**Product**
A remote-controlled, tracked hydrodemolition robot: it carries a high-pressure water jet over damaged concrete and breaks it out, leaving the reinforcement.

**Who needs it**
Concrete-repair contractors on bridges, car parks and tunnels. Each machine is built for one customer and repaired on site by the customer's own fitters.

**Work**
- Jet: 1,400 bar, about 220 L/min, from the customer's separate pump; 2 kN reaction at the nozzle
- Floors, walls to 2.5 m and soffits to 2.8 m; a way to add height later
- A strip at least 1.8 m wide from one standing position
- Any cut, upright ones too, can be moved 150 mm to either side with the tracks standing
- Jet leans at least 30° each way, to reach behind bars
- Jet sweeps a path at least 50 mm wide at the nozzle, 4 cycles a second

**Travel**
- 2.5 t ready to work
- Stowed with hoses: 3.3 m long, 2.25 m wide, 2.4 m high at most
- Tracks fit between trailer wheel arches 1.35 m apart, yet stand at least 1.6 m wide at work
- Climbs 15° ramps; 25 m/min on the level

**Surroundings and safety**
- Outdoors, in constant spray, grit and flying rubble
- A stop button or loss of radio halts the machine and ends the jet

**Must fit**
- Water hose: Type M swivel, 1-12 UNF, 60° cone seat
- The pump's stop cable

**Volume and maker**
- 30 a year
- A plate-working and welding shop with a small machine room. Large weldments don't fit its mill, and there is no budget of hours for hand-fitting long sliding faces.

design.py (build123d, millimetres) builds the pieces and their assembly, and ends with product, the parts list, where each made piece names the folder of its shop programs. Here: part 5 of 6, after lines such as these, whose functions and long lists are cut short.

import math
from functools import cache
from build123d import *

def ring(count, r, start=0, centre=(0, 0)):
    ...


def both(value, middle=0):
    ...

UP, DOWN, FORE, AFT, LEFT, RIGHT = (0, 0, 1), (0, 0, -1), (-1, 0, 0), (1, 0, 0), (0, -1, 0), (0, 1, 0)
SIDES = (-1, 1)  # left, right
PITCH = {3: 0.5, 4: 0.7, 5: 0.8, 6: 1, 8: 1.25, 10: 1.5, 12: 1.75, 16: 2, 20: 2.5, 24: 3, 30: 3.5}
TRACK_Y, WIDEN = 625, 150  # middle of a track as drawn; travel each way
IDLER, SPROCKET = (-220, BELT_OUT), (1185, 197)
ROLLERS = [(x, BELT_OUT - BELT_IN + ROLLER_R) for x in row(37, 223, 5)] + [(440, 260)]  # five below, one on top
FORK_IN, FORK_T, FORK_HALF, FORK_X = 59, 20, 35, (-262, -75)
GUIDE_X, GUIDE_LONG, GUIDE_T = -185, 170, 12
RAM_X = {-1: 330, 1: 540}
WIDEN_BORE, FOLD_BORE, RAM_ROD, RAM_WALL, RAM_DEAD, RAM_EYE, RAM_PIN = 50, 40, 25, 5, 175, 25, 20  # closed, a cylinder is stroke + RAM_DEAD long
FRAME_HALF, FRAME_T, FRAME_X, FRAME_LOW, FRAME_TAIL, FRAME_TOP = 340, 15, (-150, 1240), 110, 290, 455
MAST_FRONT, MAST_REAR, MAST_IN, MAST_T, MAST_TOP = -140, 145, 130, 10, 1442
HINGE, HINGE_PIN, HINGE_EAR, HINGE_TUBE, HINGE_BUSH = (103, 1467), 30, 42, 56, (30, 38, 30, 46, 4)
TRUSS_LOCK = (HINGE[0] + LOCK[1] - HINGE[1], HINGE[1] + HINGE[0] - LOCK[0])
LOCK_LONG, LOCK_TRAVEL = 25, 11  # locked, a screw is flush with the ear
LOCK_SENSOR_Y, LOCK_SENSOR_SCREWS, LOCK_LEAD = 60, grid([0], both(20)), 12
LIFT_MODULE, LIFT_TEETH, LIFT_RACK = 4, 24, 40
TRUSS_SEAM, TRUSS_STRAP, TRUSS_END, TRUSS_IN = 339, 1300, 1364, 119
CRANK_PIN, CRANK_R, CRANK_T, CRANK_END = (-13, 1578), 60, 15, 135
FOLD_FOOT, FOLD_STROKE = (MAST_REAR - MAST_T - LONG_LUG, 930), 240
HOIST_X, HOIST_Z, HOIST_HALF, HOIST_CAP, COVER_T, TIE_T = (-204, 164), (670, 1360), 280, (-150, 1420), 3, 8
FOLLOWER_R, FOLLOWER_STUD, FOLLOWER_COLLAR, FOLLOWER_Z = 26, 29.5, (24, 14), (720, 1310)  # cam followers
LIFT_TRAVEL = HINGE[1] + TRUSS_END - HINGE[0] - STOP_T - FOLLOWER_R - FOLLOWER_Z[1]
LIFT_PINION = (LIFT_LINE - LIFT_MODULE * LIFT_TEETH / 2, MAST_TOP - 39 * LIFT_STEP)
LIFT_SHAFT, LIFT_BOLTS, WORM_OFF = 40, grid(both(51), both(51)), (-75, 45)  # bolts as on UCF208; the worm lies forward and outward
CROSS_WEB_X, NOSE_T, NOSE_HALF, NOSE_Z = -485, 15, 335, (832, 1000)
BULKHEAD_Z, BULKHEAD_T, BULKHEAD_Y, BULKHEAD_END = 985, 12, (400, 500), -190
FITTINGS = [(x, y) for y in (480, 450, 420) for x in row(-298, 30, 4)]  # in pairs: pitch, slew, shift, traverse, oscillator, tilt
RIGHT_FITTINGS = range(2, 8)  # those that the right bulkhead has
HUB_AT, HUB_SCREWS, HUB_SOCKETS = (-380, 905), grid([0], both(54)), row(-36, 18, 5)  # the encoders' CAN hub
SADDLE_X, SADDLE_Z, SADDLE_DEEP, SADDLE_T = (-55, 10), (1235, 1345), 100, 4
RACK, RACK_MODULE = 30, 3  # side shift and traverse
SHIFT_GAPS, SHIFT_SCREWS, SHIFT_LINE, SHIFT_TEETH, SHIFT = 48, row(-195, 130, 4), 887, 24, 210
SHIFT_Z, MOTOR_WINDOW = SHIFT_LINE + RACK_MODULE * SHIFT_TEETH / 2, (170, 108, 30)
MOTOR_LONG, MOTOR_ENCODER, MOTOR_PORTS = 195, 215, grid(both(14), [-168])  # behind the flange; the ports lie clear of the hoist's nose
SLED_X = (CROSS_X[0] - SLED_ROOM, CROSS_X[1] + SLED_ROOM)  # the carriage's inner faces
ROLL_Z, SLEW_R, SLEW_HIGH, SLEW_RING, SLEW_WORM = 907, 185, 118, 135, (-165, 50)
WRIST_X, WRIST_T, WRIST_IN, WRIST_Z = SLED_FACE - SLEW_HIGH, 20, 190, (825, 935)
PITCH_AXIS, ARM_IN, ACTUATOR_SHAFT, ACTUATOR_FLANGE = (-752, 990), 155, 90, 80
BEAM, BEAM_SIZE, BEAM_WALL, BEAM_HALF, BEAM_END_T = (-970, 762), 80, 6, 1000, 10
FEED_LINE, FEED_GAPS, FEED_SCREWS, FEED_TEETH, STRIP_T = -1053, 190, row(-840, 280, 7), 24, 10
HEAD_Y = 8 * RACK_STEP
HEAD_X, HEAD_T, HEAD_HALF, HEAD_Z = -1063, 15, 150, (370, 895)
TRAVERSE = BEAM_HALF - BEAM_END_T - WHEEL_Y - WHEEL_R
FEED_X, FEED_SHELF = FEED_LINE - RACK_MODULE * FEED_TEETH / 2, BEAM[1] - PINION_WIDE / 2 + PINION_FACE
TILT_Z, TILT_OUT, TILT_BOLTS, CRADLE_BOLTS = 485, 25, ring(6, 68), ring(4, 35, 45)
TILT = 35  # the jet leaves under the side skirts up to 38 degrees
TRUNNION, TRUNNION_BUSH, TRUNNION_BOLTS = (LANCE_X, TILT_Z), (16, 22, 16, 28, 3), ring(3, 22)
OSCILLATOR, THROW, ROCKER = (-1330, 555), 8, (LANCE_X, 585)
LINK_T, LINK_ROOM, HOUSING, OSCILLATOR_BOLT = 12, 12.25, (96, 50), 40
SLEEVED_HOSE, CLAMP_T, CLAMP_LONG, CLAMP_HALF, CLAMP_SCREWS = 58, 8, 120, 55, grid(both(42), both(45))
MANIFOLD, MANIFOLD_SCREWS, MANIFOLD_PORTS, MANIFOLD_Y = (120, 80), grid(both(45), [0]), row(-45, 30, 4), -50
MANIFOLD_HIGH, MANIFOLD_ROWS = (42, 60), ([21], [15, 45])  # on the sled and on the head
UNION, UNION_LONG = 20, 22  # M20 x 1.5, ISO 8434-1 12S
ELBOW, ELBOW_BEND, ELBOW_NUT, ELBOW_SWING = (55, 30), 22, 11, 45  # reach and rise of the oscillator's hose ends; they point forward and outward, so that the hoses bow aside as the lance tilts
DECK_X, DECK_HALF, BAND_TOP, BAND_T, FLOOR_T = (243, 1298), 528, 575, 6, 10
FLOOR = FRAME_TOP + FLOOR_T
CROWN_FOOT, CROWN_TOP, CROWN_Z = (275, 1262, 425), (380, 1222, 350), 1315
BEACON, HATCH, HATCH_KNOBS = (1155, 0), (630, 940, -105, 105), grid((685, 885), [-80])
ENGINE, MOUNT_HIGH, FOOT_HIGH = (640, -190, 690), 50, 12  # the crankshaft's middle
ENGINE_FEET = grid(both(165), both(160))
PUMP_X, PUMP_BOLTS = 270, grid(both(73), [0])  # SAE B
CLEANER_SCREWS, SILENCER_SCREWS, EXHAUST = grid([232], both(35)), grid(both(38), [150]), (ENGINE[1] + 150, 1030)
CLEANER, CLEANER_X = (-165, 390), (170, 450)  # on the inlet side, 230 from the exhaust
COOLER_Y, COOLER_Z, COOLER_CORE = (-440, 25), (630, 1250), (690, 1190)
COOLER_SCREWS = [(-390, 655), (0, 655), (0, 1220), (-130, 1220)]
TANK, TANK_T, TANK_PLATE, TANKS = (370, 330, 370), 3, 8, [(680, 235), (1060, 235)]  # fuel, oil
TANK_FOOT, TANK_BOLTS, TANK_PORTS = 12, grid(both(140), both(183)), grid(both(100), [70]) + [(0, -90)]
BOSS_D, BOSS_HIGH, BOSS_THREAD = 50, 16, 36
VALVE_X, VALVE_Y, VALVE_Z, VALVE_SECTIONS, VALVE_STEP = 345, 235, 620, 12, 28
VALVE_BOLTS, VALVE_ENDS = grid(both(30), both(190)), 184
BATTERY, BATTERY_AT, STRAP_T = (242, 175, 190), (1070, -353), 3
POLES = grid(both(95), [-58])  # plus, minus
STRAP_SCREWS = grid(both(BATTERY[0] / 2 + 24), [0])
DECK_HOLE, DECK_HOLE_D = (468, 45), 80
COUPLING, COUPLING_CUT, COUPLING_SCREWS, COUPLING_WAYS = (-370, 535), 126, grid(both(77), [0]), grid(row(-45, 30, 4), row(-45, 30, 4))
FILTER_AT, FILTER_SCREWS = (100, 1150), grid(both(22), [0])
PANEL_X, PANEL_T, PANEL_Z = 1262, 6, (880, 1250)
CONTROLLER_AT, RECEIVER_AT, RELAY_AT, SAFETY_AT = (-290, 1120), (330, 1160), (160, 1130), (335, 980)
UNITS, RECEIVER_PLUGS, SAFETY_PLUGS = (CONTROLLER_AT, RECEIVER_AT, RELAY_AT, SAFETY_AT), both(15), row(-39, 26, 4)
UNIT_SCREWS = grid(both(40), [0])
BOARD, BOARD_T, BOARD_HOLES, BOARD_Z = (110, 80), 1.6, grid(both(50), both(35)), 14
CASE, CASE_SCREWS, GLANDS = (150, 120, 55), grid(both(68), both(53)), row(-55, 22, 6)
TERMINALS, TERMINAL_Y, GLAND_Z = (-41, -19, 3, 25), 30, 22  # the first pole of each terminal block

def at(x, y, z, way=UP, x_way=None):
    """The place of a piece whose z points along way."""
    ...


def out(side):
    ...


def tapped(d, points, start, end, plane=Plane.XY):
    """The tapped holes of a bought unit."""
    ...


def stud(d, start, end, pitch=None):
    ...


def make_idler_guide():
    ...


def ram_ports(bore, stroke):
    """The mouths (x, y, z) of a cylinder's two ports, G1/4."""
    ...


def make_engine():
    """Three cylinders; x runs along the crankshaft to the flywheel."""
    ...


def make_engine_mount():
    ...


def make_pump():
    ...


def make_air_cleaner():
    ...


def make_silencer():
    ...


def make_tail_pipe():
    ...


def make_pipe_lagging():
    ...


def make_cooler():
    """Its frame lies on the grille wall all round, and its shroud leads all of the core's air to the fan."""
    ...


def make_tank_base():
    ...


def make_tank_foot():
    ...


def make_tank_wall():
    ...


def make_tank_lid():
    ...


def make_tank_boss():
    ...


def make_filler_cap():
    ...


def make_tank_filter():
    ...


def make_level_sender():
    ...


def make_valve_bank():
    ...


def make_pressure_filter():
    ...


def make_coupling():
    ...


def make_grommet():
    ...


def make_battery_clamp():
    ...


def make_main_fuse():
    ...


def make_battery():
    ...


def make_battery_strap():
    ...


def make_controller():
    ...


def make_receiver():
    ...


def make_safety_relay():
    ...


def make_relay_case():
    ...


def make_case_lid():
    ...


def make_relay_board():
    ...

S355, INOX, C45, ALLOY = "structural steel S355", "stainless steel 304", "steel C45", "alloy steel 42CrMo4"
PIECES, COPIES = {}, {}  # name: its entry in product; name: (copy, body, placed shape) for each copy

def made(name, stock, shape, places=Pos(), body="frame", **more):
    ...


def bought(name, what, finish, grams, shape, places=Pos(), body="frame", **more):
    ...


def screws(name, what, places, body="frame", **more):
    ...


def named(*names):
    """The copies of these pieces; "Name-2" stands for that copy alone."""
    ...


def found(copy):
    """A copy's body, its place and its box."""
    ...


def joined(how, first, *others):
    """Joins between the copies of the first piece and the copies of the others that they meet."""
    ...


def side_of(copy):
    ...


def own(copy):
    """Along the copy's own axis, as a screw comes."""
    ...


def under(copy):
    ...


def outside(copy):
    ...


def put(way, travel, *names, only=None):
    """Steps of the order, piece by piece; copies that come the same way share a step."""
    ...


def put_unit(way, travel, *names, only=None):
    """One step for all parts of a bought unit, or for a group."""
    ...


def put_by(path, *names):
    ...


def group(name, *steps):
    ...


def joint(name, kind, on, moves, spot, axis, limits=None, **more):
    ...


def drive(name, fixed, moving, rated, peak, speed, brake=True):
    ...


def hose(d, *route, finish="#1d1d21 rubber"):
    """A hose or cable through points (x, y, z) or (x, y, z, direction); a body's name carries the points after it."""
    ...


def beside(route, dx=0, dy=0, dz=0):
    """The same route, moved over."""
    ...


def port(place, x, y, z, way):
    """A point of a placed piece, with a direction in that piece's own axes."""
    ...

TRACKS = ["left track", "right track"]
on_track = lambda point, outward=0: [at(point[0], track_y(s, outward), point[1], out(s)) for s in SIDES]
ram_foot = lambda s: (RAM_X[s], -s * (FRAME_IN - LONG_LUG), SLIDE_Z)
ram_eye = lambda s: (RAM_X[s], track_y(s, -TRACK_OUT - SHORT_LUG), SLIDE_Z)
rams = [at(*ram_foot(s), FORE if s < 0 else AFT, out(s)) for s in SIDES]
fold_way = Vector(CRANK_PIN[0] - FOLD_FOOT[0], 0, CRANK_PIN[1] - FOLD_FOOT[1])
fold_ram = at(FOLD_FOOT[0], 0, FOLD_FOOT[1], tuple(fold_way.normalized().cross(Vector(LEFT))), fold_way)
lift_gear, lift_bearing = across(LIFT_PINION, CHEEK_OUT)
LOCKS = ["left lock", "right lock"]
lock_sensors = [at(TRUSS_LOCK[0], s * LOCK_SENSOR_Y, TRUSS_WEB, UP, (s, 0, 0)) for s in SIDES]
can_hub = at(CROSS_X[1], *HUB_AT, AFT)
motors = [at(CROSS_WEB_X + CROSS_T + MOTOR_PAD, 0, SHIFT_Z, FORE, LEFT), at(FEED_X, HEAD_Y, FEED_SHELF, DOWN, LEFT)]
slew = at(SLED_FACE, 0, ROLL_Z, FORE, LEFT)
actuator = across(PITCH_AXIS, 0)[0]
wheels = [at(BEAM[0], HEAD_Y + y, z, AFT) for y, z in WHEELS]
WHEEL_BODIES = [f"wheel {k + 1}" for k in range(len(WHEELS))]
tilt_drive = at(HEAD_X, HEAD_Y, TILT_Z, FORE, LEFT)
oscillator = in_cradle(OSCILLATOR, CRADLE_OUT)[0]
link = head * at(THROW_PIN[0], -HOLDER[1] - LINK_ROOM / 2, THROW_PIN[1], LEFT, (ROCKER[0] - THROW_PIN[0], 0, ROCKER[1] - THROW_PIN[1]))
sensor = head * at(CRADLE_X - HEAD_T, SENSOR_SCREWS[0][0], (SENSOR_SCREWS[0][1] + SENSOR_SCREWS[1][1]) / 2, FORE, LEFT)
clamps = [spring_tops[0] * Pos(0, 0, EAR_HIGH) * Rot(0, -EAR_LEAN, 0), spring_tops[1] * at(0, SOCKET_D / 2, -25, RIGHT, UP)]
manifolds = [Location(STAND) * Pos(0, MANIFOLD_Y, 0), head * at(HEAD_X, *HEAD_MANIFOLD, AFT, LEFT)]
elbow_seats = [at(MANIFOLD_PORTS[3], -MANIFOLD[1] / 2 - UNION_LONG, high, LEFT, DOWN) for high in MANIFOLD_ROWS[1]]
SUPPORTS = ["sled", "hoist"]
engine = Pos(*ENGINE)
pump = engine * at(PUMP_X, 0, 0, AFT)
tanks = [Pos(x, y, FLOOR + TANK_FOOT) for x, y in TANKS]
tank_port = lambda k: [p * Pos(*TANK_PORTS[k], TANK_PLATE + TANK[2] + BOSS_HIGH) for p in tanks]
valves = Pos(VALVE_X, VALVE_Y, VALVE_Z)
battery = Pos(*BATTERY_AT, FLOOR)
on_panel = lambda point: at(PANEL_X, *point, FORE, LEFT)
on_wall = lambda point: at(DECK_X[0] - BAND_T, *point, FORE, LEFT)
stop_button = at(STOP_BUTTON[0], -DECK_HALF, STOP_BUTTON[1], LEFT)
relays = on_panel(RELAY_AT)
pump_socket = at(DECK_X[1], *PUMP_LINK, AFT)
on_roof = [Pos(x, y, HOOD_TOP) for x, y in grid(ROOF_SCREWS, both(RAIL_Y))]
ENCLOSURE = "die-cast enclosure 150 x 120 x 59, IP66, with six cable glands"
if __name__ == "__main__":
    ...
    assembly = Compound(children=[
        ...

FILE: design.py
        # power pack and electrics
        *bought("Engine", "diesel engine, three cylinders, 18 kW, with starter, alternator 12 V 40 A and fan", "#35507a paint", 110000, make_engine(), engine, threads=tapped(12, PUMP_BOLTS, PUMP_X, PUMP_X - 24, Plane.YZ) + tapped(8, CLEANER_SCREWS, 170, 154) + tapped(8, SILENCER_SCREWS, 245, 229)),  # Engine
        *bought("Engine mount", "engine mount 50 x 50 M10, stud and tapped hole", "black rubber", 200, make_engine_mount(), [Pos(ENGINE[0] + x, ENGINE[1] + y, FLOOR) for x, y in ENGINE_FEET], threads=stud(10, 0, -FLOOR_T) + tapped(10, [(0, 0)], MOUNT_HIGH, MOUNT_HIGH - 15)),  # Engine mount
        *screws("Engine bolt", "ISO4017 M10x25", [Pos(ENGINE[0] + x, ENGINE[1] + y, FLOOR + MOUNT_HIGH + FOOT_HIGH) for x, y in ENGINE_FEET]),  # Engine bolt
        *bought("Pump", "axial piston pump 18 mL, load-sensing, with power limiter and coupling, SAE B, 310 bar", "black paint", 16000, make_pump(), pump),  # Pump
        *screws("Pump bolt", "ISO4762 M12x35", [pump * Pos(u, v, 14) for u, v in PUMP_BOLTS]),  # Pump bolt
        *bought("Air cleaner", "air cleaner 5 inch with bracket", "black plastic", 1500, make_air_cleaner(), engine, material="PP"),  # Air cleaner
        *screws("Cleaner screw", "ISO4017 M8x16", [engine * Pos(u, v, 175) for u, v in CLEANER_SCREWS]),  # Cleaner screw
        *bought("Silencer", "insulated exhaust silencer 110 x 300 with pipe clamp", "stainless steel", 3500, make_silencer(), engine),  # Silencer
        *screws("Silencer screw", "ISO4017 M8x20", [engine * Pos(u, v, 253) for u, v in SILENCER_SCREWS]),  # Silencer screw
        *made("Tail pipe", "stainless", make_tail_pipe(), Pos(0, *EXHAUST)),  # Tail pipe
        *bought("Pipe lagging", "exhaust lagging sleeve 38 x 58 x 490, glass fibre in stainless mesh, with a hose clamp at each end", "stainless steel", 350, make_pipe_lagging(), Pos(0, *EXHAUST), material=INOX),  # Pipe lagging
        *bought("Cooler", "combined water and oil cooler 465 x 620 with fan shroud", "black paint", 24000, make_cooler(), material="aluminium", threads=tapped(8, COOLER_SCREWS, DECK_X[0], DECK_X[0] + 16, Plane.YZ)),  # Cooler
        *screws("Cooler screw", "ISO4017 M8x16", [on_wall(spot) for spot in COOLER_SCREWS] + [on_wall(FILTER_AT) * Pos(u, v) for u, v in FILTER_SCREWS]),  # Cooler screw
        *made("Tank base", "chassis", make_tank_base(), tanks),  # Tank base
        *made("Tank foot", "chassis", make_tank_foot(), [p * Pos(0, y, 0) for p in tanks for _, y in TANK_BOLTS[:2]]),  # Tank foot
        *made("Tank wall", "chassis", make_tank_wall(), [p * Pos(0, 0, TANK_PLATE) * Rot(0, 0, a) for p in tanks for a in (0, 180)]),  # Tank wall
        *made("Tank lid", "chassis", make_tank_lid(), [p * Pos(0, 0, TANK_PLATE + TANK[2]) for p in tanks]),  # Tank lid
        *made("Tank boss", "chassis", make_tank_boss(), [tank_port(n)[k] for k in range(2) for n in range(3)]),  # Tank boss
        *screws("Tank bolt", "ISO4017 M10x30", [p * Pos(u, v, TANK_PLATE) for p in tanks for u, v in TANK_BOLTS]),  # Tank bolt
        *bought("Filler cap", "filler cap with breather, M36 x 1.5", "black plastic", 120, make_filler_cap(), tank_port(0), material="PA6", threads=stud(BOSS_THREAD, 0, -BOSS_HIGH, 1.5)),  # Filler cap
        *bought("Tank filter", "tank-top filter with dip tube, M36 x 1.5", "white paint", 1100, make_tank_filter(), tank_port(1), threads=stud(BOSS_THREAD, 0, -BOSS_HIGH, 1.5)),  # Tank filter
        *bought("Level sender", "suction elbow with tube, level and temperature sender, M36 x 1.5", "brass", 450, make_level_sender(), tank_port(2), threads=stud(BOSS_THREAD, 0, -BOSS_HIGH, 1.5)),  # Level sender
        *bought("Valve bank", "proportional valve bank, 12 sections with reliefs and dump valve, 12 V, 350 bar", "#2f3136 paint", 32000, make_valve_bank(), valves),  # Valve bank
        *screws("Valve bolt", "ISO4762 M8x20", [valves * Pos(u, v, 12) for u, v in VALVE_BOLTS]),  # Valve bolt
        *bought("Pressure filter", "pressure filter 10 micron, 420 bar", "zinc steel", 3800, make_pressure_filter(), at(DECK_X[0], *FILTER_AT, AFT), threads=tapped(8, FILTER_SCREWS, 0, 14)),  # Pressure filter
        *bought("Coupling", "bulkhead coupling plate, fifteen hose ways and a CAN socket", "zinc steel", 3400, make_coupling(), on_wall(COUPLING)),  # Coupling
        *screws("Coupling screw", "ISO4762 M6x16", [on_wall(COUPLING) * Pos(u, v, 10) for u, v in COUPLING_SCREWS]),  # Coupling screw
        *bought("Battery", "starter battery 12 V 60 Ah", "black plastic", 15000, make_battery(), battery, material="PP"),  # Battery
        *bought("Main fuse", "battery clamp with isolator switch and 25 A fuse", "red plastic", 180, make_main_fuse(), battery * Pos(*POLES[0], BATTERY[2] - 18), material="brass"),  # Main fuse
        *bought("Battery clamp", "battery clamp", "brass", 60, make_battery_clamp(), battery * Pos(*POLES[1], BATTERY[2] - 18), material="brass"),  # Battery clamp
        *bought("Grommet", "open rubber grommet, 70 mm bore, for an 80 mm hole in 10 mm plate", "black rubber", 30, make_grommet(), Pos(*DECK_HOLE, FRAME_TOP), material="rubber EPDM"),  # Grommet
        *made("Battery stop", "grey", make_idler_guide(), [battery * Pos(-30, y, GUIDE_T / 2) for y in both((BATTERY[1] + FORK_T + 1) / 2)], folder="idler_guide"),  # Battery stop
        *made("Battery strap", "zinc", make_battery_strap(), battery),  # Battery strap
        *screws("Strap screw", "ISO4017 M8x12", [battery * Pos(u, v, STRAP_T) for u, v in STRAP_SCREWS]),  # Strap screw
        *bought("Controller", "sealed CAN controller with 24 valve drivers, two relay contacts and inclinometer, 12 V", "aluminium", 1200, make_controller(), on_panel(CONTROLLER_AT), material="aluminium", threads=tapped(6, UNIT_SCREWS, 0, 12)),  # Controller
        *bought("Receiver", "radio receiver with two monitored stop contacts and a reset contact, CAN, 12 V 3 W", "#e07b1a plastic", 600, make_receiver(), on_panel(RECEIVER_AT), material="PA6-GF30", threads=tapped(6, UNIT_SCREWS, 0, 12)),  # Receiver
        *bought("Safety relay", "two-channel safety relay, force-guided contacts, monitored reset, four paths of 10 A, 12 V, IP67", "#e8b823 plastic", 450, make_safety_relay(), on_panel(SAFETY_AT), material="PA6-GF30", threads=tapped(6, UNIT_SCREWS, 0, 12)),  # Safety relay
        *bought("Relay case", ENCLOSURE, "grey paint", 700, make_relay_case(), relays, material="aluminium", threads=tapped(6, UNIT_SCREWS, 0, 8) + tapped(4, CASE_SCREWS, CASE[2], CASE[2] - 12) + tapped(3, BOARD_HOLES, BOARD_Z, BOARD_Z - 8)),  # Relay case
        *screws("Unit screw", "ISO4762 M6x12", [on_panel(spot) * at(u, v, -PANEL_T, DOWN) for spot in UNITS for u, v in UNIT_SCREWS]),  # Unit screw
        *made("Relay board", "board", make_relay_board(), relays * Pos(0, 0, BOARD_Z)),  # Relay board
        *screws("Board screw", "ISO4762 M3x8", [relays * Pos(u, v, BOARD_Z + BOARD_T) for u, v in BOARD_HOLES]),  # Board screw
        *bought("Case lid", "lid for die-cast enclosure 150 x 120, with gasket", "grey paint", 190, make_case_lid(), relays * Pos(0, 0, CASE[2]), material="aluminium"),  # Case lid
        *screws("Lid screw", "ISO4762 M4x12", [relays * Pos(u, v, CASE[2] + 4) for u, v in CASE_SCREWS]),  # Lid screw
    ])

    def track_steps(side):
        here, way, name = lambda copy: side_of(copy) == side, out(side), TRACKS[side > 0]
        inward = lambda copy: here(copy) and abs(found(copy)[2].center().Y) < TRACK_Y
        outward = lambda copy: here(copy) and not inward(copy)
        rollers = [k + 1 + len(ROLLERS) * (side > 0) for k in range(len(ROLLERS))]
        idler = group(f"{name} idler", put(way, 100, "Idler hub", "Idler disc", only=here),
                      put_unit(way, 60, "Idler outer ring", "Idler inner ring", only=outward), put_unit(out(-side), 60, "Idler outer ring", "Idler inner ring", only=inward), put(own, 30, "Idler circlip", "Idler seal", "Idler spacer", only=here))
        yoke = group(f"{name} yoke", put(FORE, 250, "Yoke plate", "Idler fork", only=here), put(AFT, 50, "Track adjuster", only=here), put(own, 250, "Yoke bolt", only=here),
                     idler, put_unit(FORE, 250, f"@{name} idler"), put(way, 200, "Idler axle", only=here))
        return group(name, put(way, 200, "Track inner side", "Track bulkhead", "Track top", "Track end", "Drive plate", "Track side", only=here), put(FORE, 220, "Idler guide", only=here),
                     put(out(-side), 50, "Slide tube", "Short lug", only=here), put(own, 30, "Slide shim", "Slide strip", "Strip screw", only=on(name)), yoke, put_unit(FORE, 550, f"@{name} yoke"), put(own, 60, "Adjuster bolt", only=here),
                     *[put_unit(UP if k == rollers[-1] else DOWN, 150, f"Roller shaft-{k}", f"Roller shell-{k}") for k in rollers], put(own, 40, "Roller bolt", only=here),
                     put_unit(way, 320, "Final drive", "Drive hub", "Drive cap", only=here), put(own, 160, "Drive bolt", only=here), put(way, 150, "Sprocket", "Sprocket bolt", only=here))


    on = lambda *bodies: lambda copy: found(copy)[0] in bodies
    chassis = [
        *put(UP, 400, "Belly plate")[:1], *put(outside, 50, "Left frame side", "Right frame side"), *put(LEFT, 720, "Sleeve"),
        *put(UP, 400, "Long lug", "Front wall", "Cross wall", "Mast bed", "Deck rail"),
        *[step for k, s in enumerate(SIDES, 1) for step in put_unit(out(s), 550, f"Widening barrel-{k}", f"Widening rod-{k}")],
        *[step for s in SIDES for step in track_steps(s) + put_unit(out(s), 750, "@" + TRACKS[s > 0])],
        *put(UP, 280, *named("Cylinder pin")[:4]), *put(DOWN, 80, *named("Pin circlip")[:4]),
        {"put": named("Belt"), "in_place": "wound"},  # the endless belts are levered on with the idlers pushed back 50, which slackens them by 100
        *group("box", put(FORE, 200, "Box wrap"), put(outside, 420, "Box tray-1", "Box end"), put(AFT, 30, "Box back")), *put_unit(FORE, 100, "@box"), *put(own, 200, "Box bolt"),
        *group("hose tray", put(UP, 1, "Hose tray"), put(UP, 60, "Tray end")), *put_unit(UP, 100, "@hose tray"), *put(own, 50, "Tray bolt"),
    ]
    mast = [
        *group("mast", put(UP, 50, "Mast foot", "Mast back"), put(FORE, 300, "Fold lug"), put(outside, 120, "Mast side", "Mast gusset"), put(FORE, 60, "Mast web", "Mast bar", "Rack foot", "Mast rack"),
               put(outside, 80, "Lift stop", only=on("frame")), put(own, 280, "Lift rack screw")),
        *put_unit(UP, 50, "@mast"), *put(own, 50, "Mast bolt"), *put_unit(UP, 700, "Fold barrel", "Fold rod"), *put(LEFT, 200, "Cylinder pin-5"), *put(RIGHT, 150, "Pin circlip-5"),
    ]
    support = lambda body, spring: group(f"{body} support", put(UP, 100, f"Spring socket-{2 * SUPPORTS.index(body) + 1}"), put(own, 100, spring), put(under, 100, f"Spring socket-{2 * SUPPORTS.index(body) + 2}"),
                                         put(own, 50, "Clamp ear", "Clamp base", "Clamp strap", "Clamp screw", only=on(body)))
    sled_pad, pad_screws = lambda *ks: [f"Sled {name}-{k}" for k in ks for name in ("shim", "pad")], lambda *ks: [f"Sled pad screw-{2 * k - n}" for k in ks for n in (0, 1)]
    sled = group("sled", put(AFT, 50, "Sled plate", "Sled shelf"), put(UP, 100, "Spring stand"), put(AFT, 250, "Shift rack", "Shift rack screw", *sled_pad(1, 2, 5, 6)), put(own, 50, *pad_screws(1, 2, 5, 6)),
                 put_unit(FORE, 50, "Slew housing", "Slew motor", "Slew ring"), put(own, 45, "Slew bolt"))
    hook = lambda k: group(f"hook {k}", put(FORE, 20, f"Sled hook-{k}", *sled_pad(k + 2)), put(own, 40, *pad_screws(k + 2))) + put_unit(AFT, 60, f"@hook {k}")
    geared_motor = lambda k, name: group(name + " drive", put_unit(UP, 1, f"Orbital motor-{k}", f"Motor shaft-{k}"), put(under, 70, name + " pinion"), put(own, 70, f"Pinion set screw-{k}"))
    hoist = [
        *group("cross beam", put(UP, 50, "Cross flange-1", "Cross front web"), put(AFT, 150, "Motor pad", "Cross rear web"), put(UP, 50, "Cross flange-2"), put(outside, 30, "Cross end"), put(AFT, 30, "Bulkhead"),
               sled, put_unit(FORE, 250, "@sled"), hook(1), hook(2), put(own, 80, "Hook bolt", "Shift stop", "Fitting", "CAN hub", "Hub screw"), geared_motor(1, "Shift"), put_unit(AFT, 200, "@Shift drive"), put(own, 220, "Motor bolt", only=on("hoist"))),
        *group("hoist", put(AFT, 50, "Hoist back"), put(outside, 50, "Hoist cheek"), put(FORE, 150, "Hoist front", "Hoist nose"), put(UP, 100, "Front cap"), put(outside, 100, "Cover post", "Side cap"),
               put(UP, 700, "Hoist shim", "Hoist pad"), put(own, 120, "Hoist pad screw"), put(under, 60, "Cam follower"), put(own, 120, "Follower nut")),
        *put_unit(UP, 1000, "@hoist"),
        *group("lift pinion", put(UP, 1, "Lift pinion"), put(own, 40, "Lift set screw")), *put_by([(-15, 0, 0), (0, 0, -400), (-400, 0, 0)], "@lift pinion"),
        *put_unit(LEFT, 700, "Lift gear", "Lift motor", "Lift shaft"), *put(RIGHT, 350, "Lift spacer"), *put_unit(RIGHT, 350, "Lift bearing", "Lift outer ring", "Lift inner ring"), *put(own, 330, "Lift gear washer", "Lift gear bolt"),
        *put_unit(FORE, 150, "@cross beam"), *put_by([(52, 0, 0), (0, 0, 700)], "Nose bolt"), *put(outside, 100, "Hoist cover", "Cover screw", "Hose saddle", "Spring perch", "Perch rib"),
    ]
    top_stop = lambda k: group(f"top stop {k}", put(outside, 40, f"Stop plate-{k}", f"Lift stop-{k + 2}")) + put_unit(outside(f"Stop plate-{k}"), 60, f"@top stop {k}")
    truss = [
        *group("truss", put(UP, 50, "Truss back", "Truss diaphragm", "Truss flange", "Truss web"), put(outside, 60, "Truss crank", "Truss foot", "Truss side", "Truss strap", "Crank ring"), put(FORE, 100, "Crank sleeve"),
               put(LEFT, 280, "Hinge tube"), put(own, 50, "Hinge bush", "Lock screw"), put(UP, 60, "Truss bar"),
               put_by([(0, 20, 0), (0, 0, 60)], "Lock sensor-1"), put_by([(0, -20, 0), (0, 0, 60)], "Lock sensor-2"), put(UP, 60, "Lock sensor screw", "Truss rack"), put(own, 240, "Truss rack screw"),
               top_stop(1), top_stop(2), put(own, 40, "Stop screw")),
        *put_unit(UP, 300, "@truss"), *put(LEFT, 330, "Hinge pin", "Crank pin"), *put(own, 50, "Hinge cap", "Pin cap", "Cap screw"),
    ]
    wrist = [
        *group("wrist", put(UP, 1, "Wrist back"), put(outside, 50, "Wrist cheek")), *put_unit(FORE, 50, "@wrist"), *put(own, 200, "Ring bolt"),
        *group("actuator", put_unit(UP, 1, "Actuator shaft", "Actuator barrel"), put(outside, 60, "Pitch arm", "Arm screw")), *put_unit(FORE, 250, "@actuator"), *put(FORE, 250, "Actuator shim"), *put(own, 80, "Actuator dowel", "Actuator bolt"),
        *group("beam", put(UP, 1, "Feed beam"), put(AFT, 60, "Beam bracket"), put(FORE, 60, "Rack strip"), put(own, 50, "Beam plug"), put(DOWN, 100, "Feed rack", "Feed rack screw")), *put_unit(FORE, 200, "@beam"), *put(own, 60, "Arm bolt"),
    ]
    wheel_bearing = lambda n: put_unit(own(f"Wheel outer ring-{n}"), 30, f"Wheel outer ring-{n}", f"Wheel inner ring-{n}")
    wheel_steps = [step for k, body in enumerate(WHEEL_BODIES, 1) for step in
                   group(body, put(UP, 1, f"Wheel-{k}"), wheel_bearing(2 * k - 1), put(AFT, 60, f"Wheel spacer-{k}"), wheel_bearing(2 * k)) + put_unit(AFT, 80, "@" + body)]
    lance = group("lance", put(UP, 1, "Lance holder"), put(own, 30, "Trunnion bush"), put(UP, 520, "Lance"), put(DOWN, 360, "Lance collar-1"), put(UP, 110, "Lance collar-2"), put(own, 50, "Lance lock nut", "Lance screw"), put(DOWN, 60, "Nozzle", "Nozzle cap"))
    crank = group("oscillator", put(UP, 1, "Oscillator housing"), *[put_unit(RIGHT, 50, f"Crank outer ring-{n}", f"Crank inner ring-{n}") for n in (2, 1)], put(RIGHT, 80, "Oscillator crank"), put(LEFT, 30, "Crank circlip"),
                  put_unit(LEFT, 50, "Oscillator motor", "Oscillator shaft"))
    link_steps = group("link", put(UP, 1, "Link"), put(own, 20, "Link bush"))
    cradle = group("cradle", put(FORE, 50, "Cradle back", "Cradle side", "Oscillator side"), put(AFT, 30, "Cradle hub"), put(UP, 30, "Tilt finger"))
    shroud = group("shroud", put(UP, 1, "Shroud rear"), put(outside, 50, "Shroud side"), put(FORE, 100, "Shroud front"), put(UP, 200, "Shroud neck"), put(UP, 200, "Shroud gusset"),
                   put(DOWN, 150, "Front flap", "Rear flap", "Side skirt", "Flap strip", "Skirt strip", "Shroud liner"), put(own, 40, "Flap screw", "Skirt screw", "Liner screw", "Shroud lip", "Lip strip", "Lip screw", "Flap patch", "Patch screw", "Patch nut"))
    head_steps = [
        *group("head", put(FORE, 30, "Head plate", "Tilt stop"), put(UP, 200, "Motor shelf"), put(own, 40, "Wheel axle", "Axle bolt"), wheel_steps, put(own, 35, "Wheel washer", "Wheel bolt"),
               put_unit(AFT, 200, "Tilt housing", "Tilt motor", "Tilt ring"), put(own, 50, "Tilt bolt"), put(own, 140, "Head manifold", "Head manifold screw"), put(own, 50, "Hose elbow"),
               cradle, put_unit(FORE, 300, "@cradle"), put(own, 260, "Cradle bolt"),
               lance, put_unit(FORE, 250, "@lance"), put(own, 120, "Trunnion shim", "Trunnion", "Trunnion screw"), crank, put_unit(LEFT, 100, "@oscillator"), put(own, 130, "Oscillator bolt"),
               link_steps, put_unit(UP, 350, "@link"), put(own, 50, "Link screw"), put(own, 80, "Tilt sensor", "Sensor screw"), shroud, put_by([(-5, 0, 0), (0, 0, -400)], "@shroud"), put(own, 40, "Neck bolt")),
        *put_unit(LEFT, 1500, "@head"), *put(outside, 50, "Beam end", "Beam end bolt"), *put_by([(0, 0, -6), (-200, 0, 0)], "Feed pinion"), *put_unit(UP, 250, "Orbital motor-2", "Motor shaft-2"),
        *put(own, 200, "Pinion set screw-2"), *put(own, 200, "Motor bolt", only=on("head")), *put(own, 60, "Manifold", "Manifold screw"),
        *support("sled", "Tall spring"), *put_unit(own("Tall spring-1"), 50, "@sled support"), *support("hoist", "Short spring"), *put_unit(own("Short spring-1"), 150, "@hoist support"), *put(own, 35, "Socket bolt"),
    ]
    tank = lambda k: group(f"tank {k}", put(UP, 1, f"Tank base-{k}"), put(DOWN, 30, f"Tank foot-{2 * k - 1}", f"Tank foot-{2 * k}"), put(UP, 400, f"Tank wall-{2 * k - 1}", f"Tank wall-{2 * k}", f"Tank lid-{k}"),
                           put(UP, 30, *named("Tank boss")[3 * k - 3:3 * k]), put(UP, 400, f"Filler cap-{k}", f"Tank filter-{k}", f"Level sender-{k}")) + put_by([(0, 0, 5), (0, -10, 0), (0, 0, 900)], f"@tank {k}")
    power_pack = [
        *group("deck", put(UP, 1, "Deck floor"), put(UP, 150, "Battery stop", "Deck band"), put(FORE, 30, "Grille wall"), put(UP, 900, "Hood post", "Latch keeper", "Valve stand", "Electrics panel", "Door rail", "Hood rail"),
               put(UP, 30, "Grommet"), put(own, 60, "Coupling", "Coupling screw"), put_by([(20, 0, 0), (0, 30, 0), (0, 0, 800)], "Cooler"), put(AFT, 200, "Pressure filter"), put(own, 30, "Cooler screw"), put(FORE, 30, "Header", "Header screw"),
               put(LEFT, 60, "Stop guard"), put_unit(LEFT, 80, "Stop body", "Stop head"), put(RIGHT, 60, "Stop nut"), put(AFT, 40, "Pump socket")),
        *put_by([(0, 0, 5), (1200, 0, 0)], "@deck"), *put_by([(0, 0, 40), (110, 0, 0), (0, 0, 900)], "Deck bolt-1"), *put_by([(0, 0, 40), (0, -290, 0), (110, 0, 0), (0, 0, 900)], "Deck bolt-2"),
        *put(UP, 900, *named("Deck bolt")[2:], "Engine mount"), *put_by([(0, 0, 80), (0, 500, 0)], "Valve bank"), *put(UP, 150, "Valve bolt"),
        *put_by([(0, 0, 20), (0, 20, 0), (0, 0, 900)], "Battery"), *put(UP, 200, "Battery strap", "Strap screw", "Main fuse", "Battery clamp"),
        *group("engine", put(UP, 1, "Engine"), put(AFT, 220, "Pump", "Pump bolt"), put(UP, 100, "Air cleaner", "Silencer"), put(UP, 25, "Cleaner screw", "Silencer screw")),
        *put_by([(0, 0, 3), (20, 0, 0), (0, 0, 900)], "@engine"),
        *put_by([(0, 0, 70), (0, -60, 0), (0, 0, 60), (0, -200, 0)], *named("Engine bolt")[::2]), *put_by([(0, 0, 30), (0, 130, 0), (0, 0, 900)], *named("Engine bolt")[1::2]), *tank(1), *tank(2), *put(UP, 40, "Tank bolt"),
        *group("relay box", put(own, 70, "Relay case", "Relay board", "Board screw", "Case lid", "Lid screw")), *put_by([(-8, 0, 0), (0, 0, 450)], "Safety relay"),
        *put_by([(-20, 0, 0), (0, 0, 300)], "@relay box", "Controller", "Receiver"), *put(own, 80, "Unit screw"), *group("exhaust", put(AFT, 600, "Tail pipe", "Pipe lagging")), *put_unit(AFT, 600, "@exhaust"),
    ]
    door = lambda s, name: group(name, put(UP, 1, name), put(out(-s), 100, "Door hook", only=lambda copy: side_of(copy) == s)) + put_by([(0, 0, 25), (0, s * 200, 0)], "@" + name)
    hood = [
        *group("roof", put(DOWN, 60, "Roof", "Hatch strip"), put(UP, 30, "Hatch", "Hatch knob", "Beacon"), put(DOWN, 60, *named("Roof washer")[len(on_roof):], "Beacon screw")),
        *put_by([(0, 0, 3), (1200, 0, 0)], "@roof"), *put(own, 20, *named("Roof washer")[:len(on_roof)], "Roof screw"),
        *put(AFT, 150, "Rear panel"), *put(own, 20, "Rear screw"), *door(-1, "Left door"), *door(1, "Right door"), *put(own, 30, "Latch", "Latch screw"),
    ]
    order = chassis + mast + hoist + wrist + head_steps + power_pack + hood + truss
    order[0] = {"put": order[0]["put"]}

    WELDS = [
        ("Track inner side", "Track top", "Track bulkhead", "Idler guide", "Drive plate", "Slide tube", "Short lug"), ("Track side", "Track top", "Track bulkhead", "Idler guide"),
        ("Track end", "Track inner side", "Track side", "Track top", "Drive plate"),
        ("Idler hub", "Idler disc"), ("Yoke plate", "Idler fork"), ("Box wrap", "Box end", "Box tray"), ("Box back", "Box end", "Box wrap"), ("Hose tray", "Tray end"),
        *[(side, "Sleeve", "Front wall", "Cross wall", "Mast bed", "Belly plate", "Deck rail", "Long lug") for side in ("Left frame side", "Right frame side")], ("Front wall", "Mast bed", "Belly plate"),
        ("Mast side", "Mast foot", "Mast back", "Mast web", "Mast bar", "Mast gusset"), ("Mast foot", "Mast back", "Mast web", "Mast bar", "Mast gusset"), ("Fold lug", "Mast back", "Mast web"), ("Rack foot", "Mast web"), ("Lift stop", "Mast bar", "Stop plate"),
        *[(side, "Truss web", "Truss back", "Truss diaphragm", "Truss bar") for side in ("Truss foot", "Truss side", "Truss strap")], ("Truss flange", "Truss strap", "Truss web", "Truss back"), ("Truss side", "Truss foot", "Truss strap"),
        ("Truss foot", "Truss crank", "Hinge tube"), ("Truss crank", "Crank ring", "Crank sleeve"),
        ("Hoist cheek", "Hoist back", "Hoist front", "Hoist nose", "Front cap", "Side cap", "Cover post"), ("Hoist cover", "Hose saddle", "Spring perch", "Perch rib"), ("Spring perch", "Perch rib"),
        ("Cross flange", "Cross front web", "Cross rear web", "Cross end"), ("Cross front web", "Motor pad"), ("Cross rear web", "Bulkhead"), ("Sled shelf", "Sled plate", "Spring stand"),
        ("Wrist back", "Wrist cheek"), ("Feed beam", "Beam bracket", "Rack strip", "Beam plug"), ("Head plate", "Motor shelf", "Tilt stop"), ("Cradle back", "Cradle side", "Oscillator side", "Cradle hub"), ("Cradle hub", "Tilt finger"),
        ("Shroud side", "Shroud front", "Shroud rear", "Shroud gusset"), ("Shroud neck", "Shroud rear", "Shroud gusset"), ("Clamp ear", "Spring socket", "Clamp base"), ("Clamp base-2", "Spring socket"),
        ("Deck floor", "Deck band", "Grille wall", "Hood post", "Latch keeper", "Valve stand", "Battery stop"), ("Grille wall", "Deck band", "Hood rail", "Door rail"), ("Hood post", "Hood rail", "Door rail", "Electrics panel"),
        ("Tank wall", "Tank base", "Tank lid", "Tank wall"), ("Tank base", "Tank foot"), ("Tank lid", "Tank boss"),
    ]
    PRESSED = [("Cylinder pin", "Short lug", "Long lug", "Fold lug"), ("Idler hub", "Idler outer ring", "Idler seal"), ("Hinge bush", "Hinge tube"), ("Wheel outer ring", "Wheel"), ("Trunnion bush", "Lance holder"), ("Link bush", "Link"),
               ("Crank outer ring", "Oscillator housing"), ("Crank inner ring", "Oscillator crank"), ("Actuator dowel", "Actuator shaft")]
    # Every screw in a tapped hole is set with thread-locker, except those of covers, latches and settings; joins do not list it
    joins = [join for how, pairs in (("weld", WELDS), ("press", PRESSED), ("crimp", [("Spring socket", "Tall spring", "Short spring")]), ("glue", [("Door hook", "Left door", "Right door"), ("Hatch strip", "Roof")]),
                                     ("clamp", [("Tail pipe", "Silencer", "Pipe lagging"), ("Lance", "Lance collar"), ("Battery", "Main fuse", "Battery clamp")]), ("snap", [("Pin circlip", "Cylinder pin"), ("Crank circlip", "Oscillator crank"), ("Idler circlip", "Idler hub"), ("Grommet", "Deck floor")])) for names in pairs for join in joined(how, *names)]

    in_side = lambda point, y=0: (point[0], y, point[1])
    locked = dict.fromkeys(LOCKS, 360 * LOCK_TRAVEL / PITCH[16])

    joints = [
        joint("fold", "hinge", "frame", "truss", in_side(HINGE), LEFT, (0, 90)),
        joint("fold barrel", "hinge", "frame", "fold barrel", in_side(FOLD_FOOT), LEFT),
        joint("fold rod", "slide", "fold barrel", "fold rod", in_side(FOLD_FOOT), fold_way.normalized(), [n * FOLD_STROKE + RAM_DEAD - fold_way.length for n in (1, 2)]),
        *[joint(lock, "screw", "truss", lock, in_side(TRUSS_LOCK, s * TRUSS_IN), out(s), (0, 360 * (LOCK_LONG + 1) / PITCH[16]), pitch=PITCH[16], comes_out=True, after={"fold": 90}) for s, lock in zip(SIDES, LOCKS)],
        joint("lift", "slide", "frame", "hoist", (MAST_FRONT, 0, FOLLOWER_Z[0]), UP, (0, LIFT_TRAVEL), after={"fold": 90, **locked}),
        joint("lift pinion", "hinge", "hoist", "lift pinion", in_side(LIFT_PINION), RIGHT),
        joint("shift", "slide", "hoist", "sled", (SLED_X[0], 0, ROLL_Z), RIGHT, both(SHIFT)),
        joint("shift pinion", "hinge", "hoist", "shift pinion", (CROSS_WEB_X, 0, SHIFT_Z), AFT),
        joint("slew", "hinge", "sled", "wrist", (WRIST_X, 0, ROLL_Z), AFT, both(180)),
        joint("pitch", "hinge", "wrist", "beam", in_side(PITCH_AXIS), RIGHT, (-10, 170), after={"fold": 90, **locked, "lift": 900}),  # the actuator's stroke; with the wrist upright the controller ends it at 125, before the hose support
        joint("traverse", "slide", "beam", "head", in_side(BEAM, HEAD_Y), RIGHT, both(TRAVERSE, -HEAD_Y)),
        joint("feed pinion", "hinge", "head", "feed pinion", (FEED_X, HEAD_Y, BEAM[1]), UP),
        *[joint(body, "hinge", "head", body, place.position, AFT) for body, place in zip(WHEEL_BODIES, wheels)],
        joint("tilt", "hinge", "head", "cradle", (HEAD_X, HEAD_Y, TILT_Z), AFT, both(TILT)),
        joint("oscillation", "hinge", "cradle", "crank", oscillator.position, RIGHT),
        joint("link", "hinge", "crank", "link", link.position, RIGHT),
        joint("rock", "hinge", "cradle", "lance", in_side(TRUNNION, HEAD_Y), RIGHT),
    ]
    stops = [
        {"joint": "lift", "at": 0, "between": ["Cam follower-3", "Lift stop-1"]}, {"joint": "lift", "at": LIFT_TRAVEL, "between": ["Cam follower-4", "Lift stop-3"]},
        *[{"joint": "shift", "at": s * SHIFT, "between": ["Sled pad-6", f"Shift stop-{k}"]} for k, s in enumerate(SIDES, 1)],
        *[{"joint": "traverse", "at": s * TRAVERSE - HEAD_Y, "between": [f"Wheel-{2 * k}", f"Beam end-{k}"]} for k, s in enumerate(SIDES, 1)],
        *[{"joint": "tilt", "at": -s * TILT, "between": ["Tilt finger-1", f"Tilt stop-{k}"]} for k, s in enumerate(SIDES, 1)],
    ]
    per_mm = lambda module, teeth: math.degrees(2 / (module * teeth))
    loops = [{"between": ["fold rod", "truss"], "at": list(in_side(CRANK_PIN)), "axis": list(LEFT)}, {"between": ["link", "lance"], "at": list(in_side(ROCKER, link.position.Y)), "axis": list(RIGHT)}]
    couples = [
        {"follows": "lift pinion", "drive": "lift", "ratio": per_mm(LIFT_MODULE, LIFT_TEETH), "between": ["Lift pinion-1", "Mast rack-1"]},
        {"follows": "shift pinion", "drive": "shift", "ratio": per_mm(RACK_MODULE, SHIFT_TEETH), "between": ["Shift pinion-1", "Shift rack-1"]},
        {"follows": "feed pinion", "drive": "traverse", "ratio": -per_mm(RACK_MODULE, FEED_TEETH), "between": ["Feed pinion-1", "Feed rack-1"]},
    ]
    drives = [  # hydraulic; tracks, lift, shift and traverse have spring brakes, and a worm or a load-holding valve counts as one
        drive("fold", "Fold barrel-1", "Fold rod-1", 1400, 1700, 6), drive("lift", "Lift gear-1", "Lift shaft-1", 12000, 15000, 50), drive("shift", "Orbital motor-1", "Motor shaft-1", 6500, 7000, 50),
        drive("slew", "Slew housing-1", "Slew ring-1", 4600, 4800, 6), drive("pitch", "Actuator shaft-1", "Actuator barrel-1", 3000, 3300, 5), drive("traverse", "Orbital motor-2", "Motor shaft-2", 3600, 3900, 300),
        drive("tilt", "Tilt housing-1", "Tilt ring-1", 900, 1050, 45), drive("oscillation", "Oscillator motor-1", "Oscillator shaft-1", 68, 85, 1800, False),
    ]
    for k, (s, side) in enumerate(zip(SIDES, ("left", "right")), 1):
        track, y = f"{side} track", s * TRACK_Y
        joints += [joint(f"{side} widening", "slide", "frame", track, ram_eye(s), out(s), both(WIDEN)), joint(f"{side} sprocket", "hinge", track, f"{side} sprocket", in_side(SPROCKET, y), LEFT),
                   joint(f"{side} idler", "hinge", track, f"{side} idler", in_side(IDLER, y), LEFT)]
        joints += [joint(f"{side} roller {n}", "hinge", track, f"{side} roller {n}", in_side(spot, y), LEFT) for n, spot in enumerate(ROLLERS, 1)]
        joints += [joint(f"{side} barrel", "hinge", "frame", f"{side} barrel", ram_foot(s), UP), joint(f"{side} rod", "slide", f"{side} barrel", f"{side} rod", ram_foot(s), out(s), both(WIDEN))]
        loops += [{"between": [f"{side} rod", track], "at": list(ram_eye(s)), "axis": list(UP)}]
        stops += [{"joint": f"{side} widening", "at": end, "between": [f"Widening rod-{k}", f"Widening barrel-{k}"]} for end in both(WIDEN)]
        couples += [{"follows": f"{side} idler", "drive": f"{side} sprocket", "between": [f"Idler disc-{k}", f"Sprocket-{k}"], "belt": f"Belt-{k}"}]
        drives += [drive(f"{side} widening", f"Widening barrel-{k}", f"Widening rod-{k}", 19000, 20600, 20),  # its pull, the weaker way
                   drive(f"{side} sprocket", f"Final drive-{k}", f"Drive hub-{k}", 1800, 2100, 205)]

    bodies = {"frame": []}
    for copies in COPIES.values():
        for copy, body, _ in copies:
            bodies.setdefault(body, []).append(copy)

    PAIR, OIL = (0, 1), 14  # every drive has two hoses, out and back
    union = lambda k, side, way: (FITTINGS[k][0], side * FITTINGS[k][1], BULKHEAD_Z + (71 if way == UP else -54), way)  # leaving a bulkhead union
    into = lambda end: (*end[:3], tuple(-v for v in end[3]))
    outlet = lambda k, n, e=0: port(manifolds[k], MANIFOLD_PORTS[n], -MANIFOLD[1] / 2 - UNION_LONG, MANIFOLD_ROWS[k][e], LEFT)
    elbow_end = lambda e: port(manifolds[1] * elbow_seats[e] * Rot(0, 0, ELBOW_SWING), ELBOW[0], 0, ELBOW[1], AFT)
    motor_port = lambda k, e, way: port(motors[k], MOTOR_PORTS[e][0], -46, MOTOR_PORTS[e][1], way)
    clamped = lambda k, way: [port(clamps[k], way * u, 0, CLAMP_T + SLEEVED_HOSE / 2 + 0.5, (way, 0, 0)) for u in both(CLAMP_LONG / 2)]
    section = lambda n, e: (both(22, VALVE_X)[e], VALVE_Y + (n - (VALVE_SECTIONS + 1) / 2) * VALVE_STEP, VALVE_Z + 135, UP)
    valve_t, valve_p = (port(valves, 0, y, 135, UP) for y in both(VALVE_ENDS))
    tank_side = lambda k, n, r, high, way: port(tank_port(n)[k], r * way[0], r * way[1], high, way)
    poles = [TERMINALS[block] + 5.08 * n for block, n in ((0, 0), (0, 3), (1, 2), (2, 2), (3, 1), (3, 2))]
    gland = lambda n: [port(relays, u, -v, GLAND_Z, RIGHT) for u, v in ((GLANDS[n], CASE[1] / 2 + 25), (GLANDS[n], CASE[1] / 2 - 4), (poles[n], TERMINAL_Y + 3))]
    plug = lambda n: port(on_panel(CONTROLLER_AT), 40 * n - 60, -105, 22.5, LEFT)
    radio = lambda n: port(on_panel(RECEIVER_AT), RECEIVER_PLUGS[n], -80, 25, (-1, 1, 0))
    safety = lambda n, lean: port(on_panel(SAFETY_AT), SAFETY_PLUGS[n], -70, 22.5, (lean, -1, 0))
    socket = lambda n: port(can_hub, 0, HUB_SOCKETS[n], 34, UP)
    on_battery = lambda n, u, v, w, way: port(battery, POLES[n][0] + u, POLES[n][1] + v, BATTERY[2] + w, way)
    coupled = lambda k, z: port(on_wall(COUPLING), *COUPLING_WAYS[k], z, (0, 15 * (z > 0), -z))  # the outer ends are angled
    deck_way = lambda n: (*([DECK_HOLE] + ring(6, 16, 0, DECK_HOLE) + ring(6, 27, 30, DECK_HOLE))[n], FLOOR - FLOOR_T / 2, DOWN)
    to_deck = lambda n, e: [section(n, e), (400 + 12 * e, section(n, e)[1] - 5, 832 - 30 * e, AFT), (477 - 20 * e, section(n, e)[1] - 15, 750, DOWN), (477 - 20 * e, (section(n, e)[1] + 20) / 2, 620)]
    through_deck = lambda n, e: [*to_deck(n, e), deck_way(2 * n - 1 + e + 2 * (n > 2))]  # the tracks' drains lie between their hoses and the cylinders'
    drive_end = lambda s, u, v: port(on_track(SPROCKET)[s > 0], u, v, -190, UP)
    to_track = lambda s: [(600, s * 30, 340), (980, s * 60, 340), TRACKS[s > 0], (1170, s * 130, 230)]
    to_mast = [(380, 10, 400), (130, 10, 405), (60, 50, 560)]
    sensor_trunk = [plug(3), (1240, -340, 850), (1220, -100, 560), (1080, 0, 500, FORE), (600, 12, 530), deck_way(0)]
    service_loop = [(-935, 245, 1700), (-925, 815, 1620), "beam", (-1040, 920, 1470), (-1100, 820, 1290), "head", (-1175, 175, 1215)]
    arch = [(-215, 425, 1420), *clamped(1, 1), (-130, 365, 2020), (-235, 280, 2118), (-470, 195, 1990), "sled", *clamped(0, -1), *service_loop]
    drop = [(-235, -405, 1200), (-150, -345, 1305), (sum(SADDLE_X) / 2, -HOIST_HALF - 48, SADDLE_Z[1] - 48), (90, -345, 1215), (90, -420, 920), (25, -535, 690),
            (5, -605, 540), (120, -615, 430), (235, -600, 535), (120, -570, 652), (10, -540, 545), (105, -535, 432), (200, -520, 540), (120, -495, 655), (25, -455, 575), (95, -400, 470)]
    behind_mast = lambda up: beside([(-110, -365, 870), (75, -347, 825, (1, 0, -0.2)), (205, -212, 810, RIGHT), (205, 212, 790, RIGHT), (75, 347, 780, FORE), (-130, 425, 775, (-1, 0.25, 0))], dz=up)
    wrist_loop = [(-308, -480, 721), (-469, -470, 575), "sled"]
    STRANDS = ring(4, 11, 45) + ring(10, 26)

    def strand(u, v):
        """One line of the bundle that follows the hoist, from the hoist down to the deck."""
        points = [Vector(p) for p in drop]
        ways = [(b - a).normalized() for a, b in zip(points[:1] + points, points[1:] + points[-1:])]
        spots = [tuple(p + Vector(RIGHT) * u + way.cross(Vector(RIGHT)) * v) for p, way in zip(points, ways)]
        return [*spots[:4], "frame", *spots[4:]]

    BUNDLE, SLEEVE_BLACK, RED, WIRE = "#2b2b35 rubber", "#1f1e24 rubber", "red rubber", "#55575c rubber"
    cables = [
        # The water hose comes with the pump. Its last length is DN13, six spiral layers, 1800 bar: its Type M swivel nut, 1-12 UNF, draws a 58 degree nose into the lance's cone, and its whip check hooks in the cradle's eye
        *[hose(OIL, "hoist", port(lift_gear, both(17, WORM_OFF[0])[e], -275, WORM_OFF[1], LEFT),
               *beside([(-255, -255, 580), (-265, -340, 450), (-140, -390, 385), (-55, -400, 500), (-110, -400, 630), (-235, -380, 790), (-250, -380, 1000)], dx=OIL * (e - 1)),
               *strand(*STRANDS[e]), coupled(e, 40), finish=BUNDLE) for e in PAIR],  # lift
        *[hose(OIL, "hoist", union(k, -1, UP), *strand(*spot), coupled(k + 2, 40), finish=BUNDLE) for k, spot in enumerate(STRANDS[2:])],
        hose(72, "hoist", *strand(0, 0)[2:], finish=BUNDLE),
        *[hose(d, "hoist", union(e, -1, DOWN), (-295, -475, 540), (-340, -465, 340), (-510, -400, 228), "beam", (-689, -350, 335), (-765, -310, 540), (-740, -170, 670), (-745, -20, 770),
               (PITCH_AXIS[0], both(18)[e], PITCH_AXIS[1] - 78, UP)) for e, d in enumerate((30, OIL))],  # pitch
        *[hose(d, "hoist", union(2 + e, -1, DOWN), *wrist_loop, (-610, -410, 700), (-665, -360, 940), (-640, -260, 1110), into(outlet(0, e))) for e, d in enumerate((30, OIL))],  # slew
        *[hose(OIL, "sled", outlet(0, 2 + e), *beside([(-560, -230, 1100), (-590, -270, 950)], dx=20 * e), port(slew, 275, SLEW_WORM[0] + 42, both(13, SLEW_WORM[1])[1 - e], LEFT)) for e in PAIR],
        *[hose(OIL, "hoist", union(4 + e, -1, DOWN), *beside([(-315, -410, 770), (-320, -260, 705), (-305, -90, 700)], dx=20 * e), (-294, both(14)[1 - e], 780, UP), motor_port(0, e, RIGHT)) for e in PAIR],  # shift
        # Traverse, oscillator and tilt cross to the right and run to the head in one sleeve. It slides in its clamps, and hangs from the tall spring in a free loop that pays out for traverse, slew and pitch together.
        *[hose(OIL, "hoist", union(6 + n, -1, (1, 0.3, -1)), *behind_mast(15 * n - 38), into(union(k, 1, DOWN))) for n, k in enumerate(RIGHT_FITTINGS)],
        *[hose(OIL, "hoist", union(2 + e, 1, UP), (-265, 460, 1220), *arch, *beside([(-1070, 90, 1165), (-1000, 80, 1060)], dy=-20 * e), motor_port(1, e, (0, 1, 0.6))) for e in PAIR],
        hose(SLEEVED_HOSE, "hoist", union(5, 1, UP), (-275, 450, 1220), *arch, (-1075, 15, 1125), into(outlet(1, 0)), finish=SLEEVE_BLACK),
        *[hose(OIL, "hoist", union(k, 1, UP), (-275, 450, 1220), *arch, (-1060 + 25 * e, 10 - 25 * n, 1125), into(outlet(1, n, e))) for k, n, e in ((4, 0, 1), (6, 1, 0), (7, 1, 1))],
        # The oscillator's pair hangs in one free bow, long enough for the whole tilt
        *[hose(d, "head", elbow_end(e), (-1200, -285, 985), (-1270, -320, 830), "cradle", (-1315, -210, 695), port(oscillator, -95, *end))
          for e, (d, end) in enumerate(((28, (27, HOUSING[1] + 72, (-1, -0.7, 0))), (OIL, (-10, HOUSING[1] + 79, (-1, -0.7, -0.6)))))],
        *[hose(d, "head", outlet(1, 2, e), (-1090, -85, 1055), (-1140, -130, 860), (-1118, -125, 667), (-1060, -190, 560), (-965, -180, 550), port(tilt_drive, 150, both(15, 85)[e], -135, FORE)) for e, d in enumerate((24, OIL))],
        # in the chassis
        *[hose(OIL, *through_deck(n, e), *beside(to_track(s), dx=20 * e, dz=16 * e), drive_end(s, both(22)[e], 0)) for n, s in enumerate(SIDES, 1) for e in PAIR],
        *[hose(10, tank_side(1, 1, 42, 25, LEFT), (1150, 160, 900), (1110, 60, 895), (930, 35, 880), (620, 30, 620), deck_way(n), *beside(to_track(s), dz=-16), drive_end(s, 0, s * 30)) for n, s in enumerate(SIDES, 5)],  # case drains
        *[hose(11, *through_deck(n, e), (RAM_X[s] + s * 60, s * (130 * e - 70), 340), (RAM_X[s] + s * 90, port(rams[s > 0], *end, UP)[1], 260), port(rams[s > 0], *end, DOWN))
          for n, s in enumerate(SIDES, 3) for e, end in enumerate(ram_ports(WIDEN_BORE, 2 * WIDEN))],
        *[hose(10, *through_deck(5, e), *beside(to_mast, dy=12 * e), (75, 55 + 12 * e, 960 + 260 * e), "fold barrel", port(fold_ram, end[0] + 8, 0, end[2] + 35, DOWN), port(fold_ram, *end, DOWN)) for e, end in enumerate(ram_ports(FOLD_BORE, FOLD_STROKE))],
        # under the hood
        *[hose(OIL, *to_deck(6 + k, e), *beside([(430, 15, 590), (375, -80, 590), (375, -250, 590)], dx=16 * e, dz=-15 * k), coupled(2 * k + e, -40)) for k in range(7) for e in PAIR],
        hose(40, tank_side(1, 2, 24, 40, LEFT), (TANKS[1][0], 5, 848), port(pump, 60, 0, 150, (-1, -1, 0))),  # suction
        hose(22, port(pump, 0, 0, 195, UP), (1190, -190, 775, UP), (1170, -185, 1060), (1000, 20, 1200), (DECK_X[0] + 80, *FILTER_AT, FORE)),  # pressure
        hose(22, (DECK_X[0] + 44, FILTER_AT[0] + 38, FILTER_AT[1], RIGHT), (325, 360, 1050), into(valve_p)),
        hose(26, valve_t, (390, 120, 950), (385, 235, 1110), (305, 170, 1222), (DECK_X[0] + 42, COOLER_Y[1], 1220, LEFT)),  # return, through the cooler and the tank's filter
        hose(26, (DECK_X[0] + 85, -30, 1220, AFT), (700, 130, 1230), (1070, 290, 1150), port(tank_port(1)[1], 0, 0, 140, DOWN)),
        hose(8, port(valves, 30, 10 - VALVE_ENDS, 95, UP), (450, 45, 880), (650, 45, 900), (920, 10, 880), (1020, -150, 880), port(pump, 0, 110, 120, LEFT)),  # load signal
        hose(14, port(pump, 60, 45, 95, AFT), (1005, -60, 760), (1000, 30, 870), (1020, 200, 910), (1060, 295, 895), into(tank_side(1, 1, 42, 25, FORE))),  # the pump's case drain
        hose(10, tank_side(0, 1, 42, 25, LEFT), (780, 90, 891), (770, 10, 830), (ENGINE[0] + 120, ENGINE[1] + 110, 800, LEFT)),  # fuel
        hose(8, (ENGINE[0] + 50, ENGINE[1] + 110, 800, RIGHT), (685, 20, 840), into(tank_side(0, 2, 24, 40, LEFT))),  # its return
        hose(32, (DECK_X[0] + 85, ENGINE[1], 1220, AFT), (445, ENGINE[1], 1175), (ENGINE[0] - 140, ENGINE[1], ENGINE[2] + 355, DOWN)), hose(32, (DECK_X[0] + 85, -275, 660, AFT), (ENGINE[0] - 190, -275, 660, AFT)),  # coolant
        hose(40, port(engine, CLEANER_X[0], *CLEANER, FORE), port(engine, 10, -108, 265, DOWN)),  # air
        # supply
        hose(12, on_battery(0, 62, 0, 10, UP), (985, -411, 735), port(engine, 190, -175, 20, FORE), finish=RED), hose(12, on_battery(1, 0, 12, 0, UP), (1080, -350, 730), port(engine, PUMP_X - 15, -125, 20, FORE)),
        hose(8, port(engine, 10, -165, 20, FORE), (600, -365, 750), (590, -375, 830), port(engine, -70, -170, 190, (-1, 0, 1)), finish=RED),
        hose(7, on_battery(0, 75, 0, -3, AFT), (1120, -400, 720), (1170, -310, 840), (1215, 100, 915), *gland(0), finish=RED), hose(7, on_battery(1, 12, 0, 0, UP), (1205, -330, 810), (1222, 100, 905), *gland(1)),
        hose(9, plug(0), (1235, -150, 915), (1230, 100, 925), *gland(2), finish=WIRE),
        hose(9, port(engine, 190, 60, 190, AFT), (900, -20, 860), (1180, 40, 915), *gland(4), finish=WIRE),
        hose(6, port(valves, 0, VALVE_SECTIONS * VALVE_STEP / 2 + 12, 60, RIGHT), (365, 475, 705), (425, 485, 835), (600, 395, 1045), (1000, 150, 1060), (1185, 90, 960), *gland(5), finish=WIRE),  # dump valve
        # stop circuit
        hose(7, port(stop_button, 0, 0, -45, DOWN), (1225, -440, 560), (1230, -300, 800), (1232, 70, 885), (1236, 310, 878), into(safety(0, 2)), finish=WIRE),
        hose(7, safety(1, 2), (1246, 280, 880), (1250, 10, 860), (1243, -170, 895), into(plug(0)), finish=WIRE),  # the pump's stop line, through the controller's contacts
        hose(7, plug(0), (1240, -205, 860), (1225, -110, 600), port(pump_socket, 0, 0, -20, (0, -0.6, 1)), finish=WIRE),
        hose(9, safety(2, 2), (1236, 255, 895), *gland(3), finish=WIRE),
        hose(7, safety(3, 2), (1238, 255, 935), (1238, 258, 1010), radio(1), finish=WIRE),
        # signals
        hose(14, plug(1), (1185, -245, 935), (1110, -190, 1050), (1020, 40, 1160), (600, 380, 1060), (440, 480, 830), (385, 475, 705), port(valves, 30, VALVE_SECTIONS * VALVE_STEP / 2 + 12, 60, LEFT), finish=WIRE),
        hose(9, plug(3), (1180, -340, 900), (1000, -300, 880), port(engine, 190, -70, 185, FORE), finish=WIRE),
        hose(7, plug(2), (1240, -200, 905), (1240, 60, 915), (1246, 240, 990), (1244, 290, 1045), radio(0), finish=WIRE),
        hose(6, plug(2), (1190, -300, 975), (1150, -220, 1120), (1155, -30, 1230), (*BEACON, CROWN_Z - 20, UP), (*BEACON, CROWN_Z, UP), finish=WIRE),
        *[hose(6, plug(2), (1190, -240, 920), (1150, 40, 925), (TANKS[k][0] + 90, 85, 945), into(tank_side(k, 2, 24, 50, AFT)), finish=WIRE) for k in range(2)],
        *[hose(6, *sensor_trunk, (620, 0, 380), (1000, 0, 380), TRACKS[s > 0], (1150, s * 130, 275), drive_end(s, 0, -s * 35), finish=WIRE) for s in SIDES],
        hose(5, *sensor_trunk, *beside(to_mast, dy=-20), (75, 42, 880), (85, 42, 990), "fold barrel", port(fold_ram, 80, 0, FOLD_BORE + 20, DOWN), port(fold_ram, 80, 0, FOLD_BORE / 2 + RAM_WALL, DOWN), finish=WIRE),
        *[hose(5, *sensor_trunk, *beside(to_mast, dy=-30), (95, s * LOCK_SENSOR_Y, 1000), (50, s * LOCK_SENSOR_Y, 1400), "truss", (60, s * LOCK_SENSOR_Y, 1530), port(place, 0, 0, -25, UP), port(place, 0, 0, 0, UP), finish=WIRE)
          for s, place in zip(SIDES, lock_sensors)],
        hose(9, plug(3), (1200, -425, 900), (1000, -452, 680), (800, -440, 600), (450, -425, 585), coupled(15, -40), finish=WIRE),  # the CAN trunk
        hose(9, "hoist", socket(4), (-215, -375, 1010), *strand(0, 0), coupled(15, 40), finish=WIRE),
        hose(6, "hoist", socket(3), (-260, -350, 915), port(lift_gear, WORM_OFF[0], -100, WORM_OFF[1] + 40, DOWN), finish=WIRE),
        hose(6, "hoist", socket(1), (-295, -370, 800), (-312, -260, 720), (-290, -90, 715), (-256, 0, 800), port(motors[0], 0, -14, 10 - MOTOR_ENCODER, RIGHT), finish=WIRE),
        hose(6, "hoist", socket(0), (-280, -420, 830), *wrist_loop, (-590, -420, 690), port(slew, 330, *SLEW_WORM, FORE), finish=WIRE),
        hose(6, "hoist", socket(0), (-285, -440, 800), (-295, -475, 540), (-340, -465, 340), (-510, -400, 228), "beam", (-689, -350, 335), (-765, -310, 540), (-740, -170, 670), (-748, -90, 790), port(actuator, 0, -74, 90, RIGHT), finish=WIRE),
        hose(8, "hoist", socket(2), *behind_mast(-52), (-170, 445, 900), (-175, 450, 1060), (-255, 450, 1220), *arch, (-1115, 85, 1135), port(motors[1], 0, 0, -MOTOR_ENCODER, UP), finish=WIRE),
        hose(6, "head", port(motors[1], 0, 14, 10 - MOTOR_ENCODER, RIGHT), (-1165, 0, 985), (-1230, -60, 880), "cradle", (-1225, -35, 770), port(sensor, 0, 36, 35, LEFT), finish=WIRE),
        hose(6, "head", port(motors[1], -14, 0, 10 - MOTOR_ENCODER, FORE), (-1095, 230, 930), (-1095, 260, 700), (-1040, 245, 590), port(tilt_drive, -95, 85, -37, AFT), finish=WIRE),
    ]

    pose, show = dict.fromkeys((d["joint"] for d in drives if "sprocket" not in d["joint"]), 0), [{"light": True, "seconds": 0.2}]
    for seconds, move in (
            (0.8, {"left widening": WIDEN, "right widening": WIDEN, "traverse": -700, "tilt": 30, "oscillation": 360}),
            (1.2, {"traverse": 600, "oscillation": 1080}),
            (0.5, {"roll": -150, "tilt": -30, "oscillation": 1440}),
            (1.2, {"traverse": -500, "oscillation": 2160, "fold": 90}),
            (0.3, locked),
            (1.4, {"lift": 900, "pitch": 90, "shift": 200, "tilt": 0}),
            (1.2, {"slew": 45, "traverse": 500, "oscillation": 2880})):
        pose = {**pose, **move}
        show.append({"move": pose, "seconds": seconds})
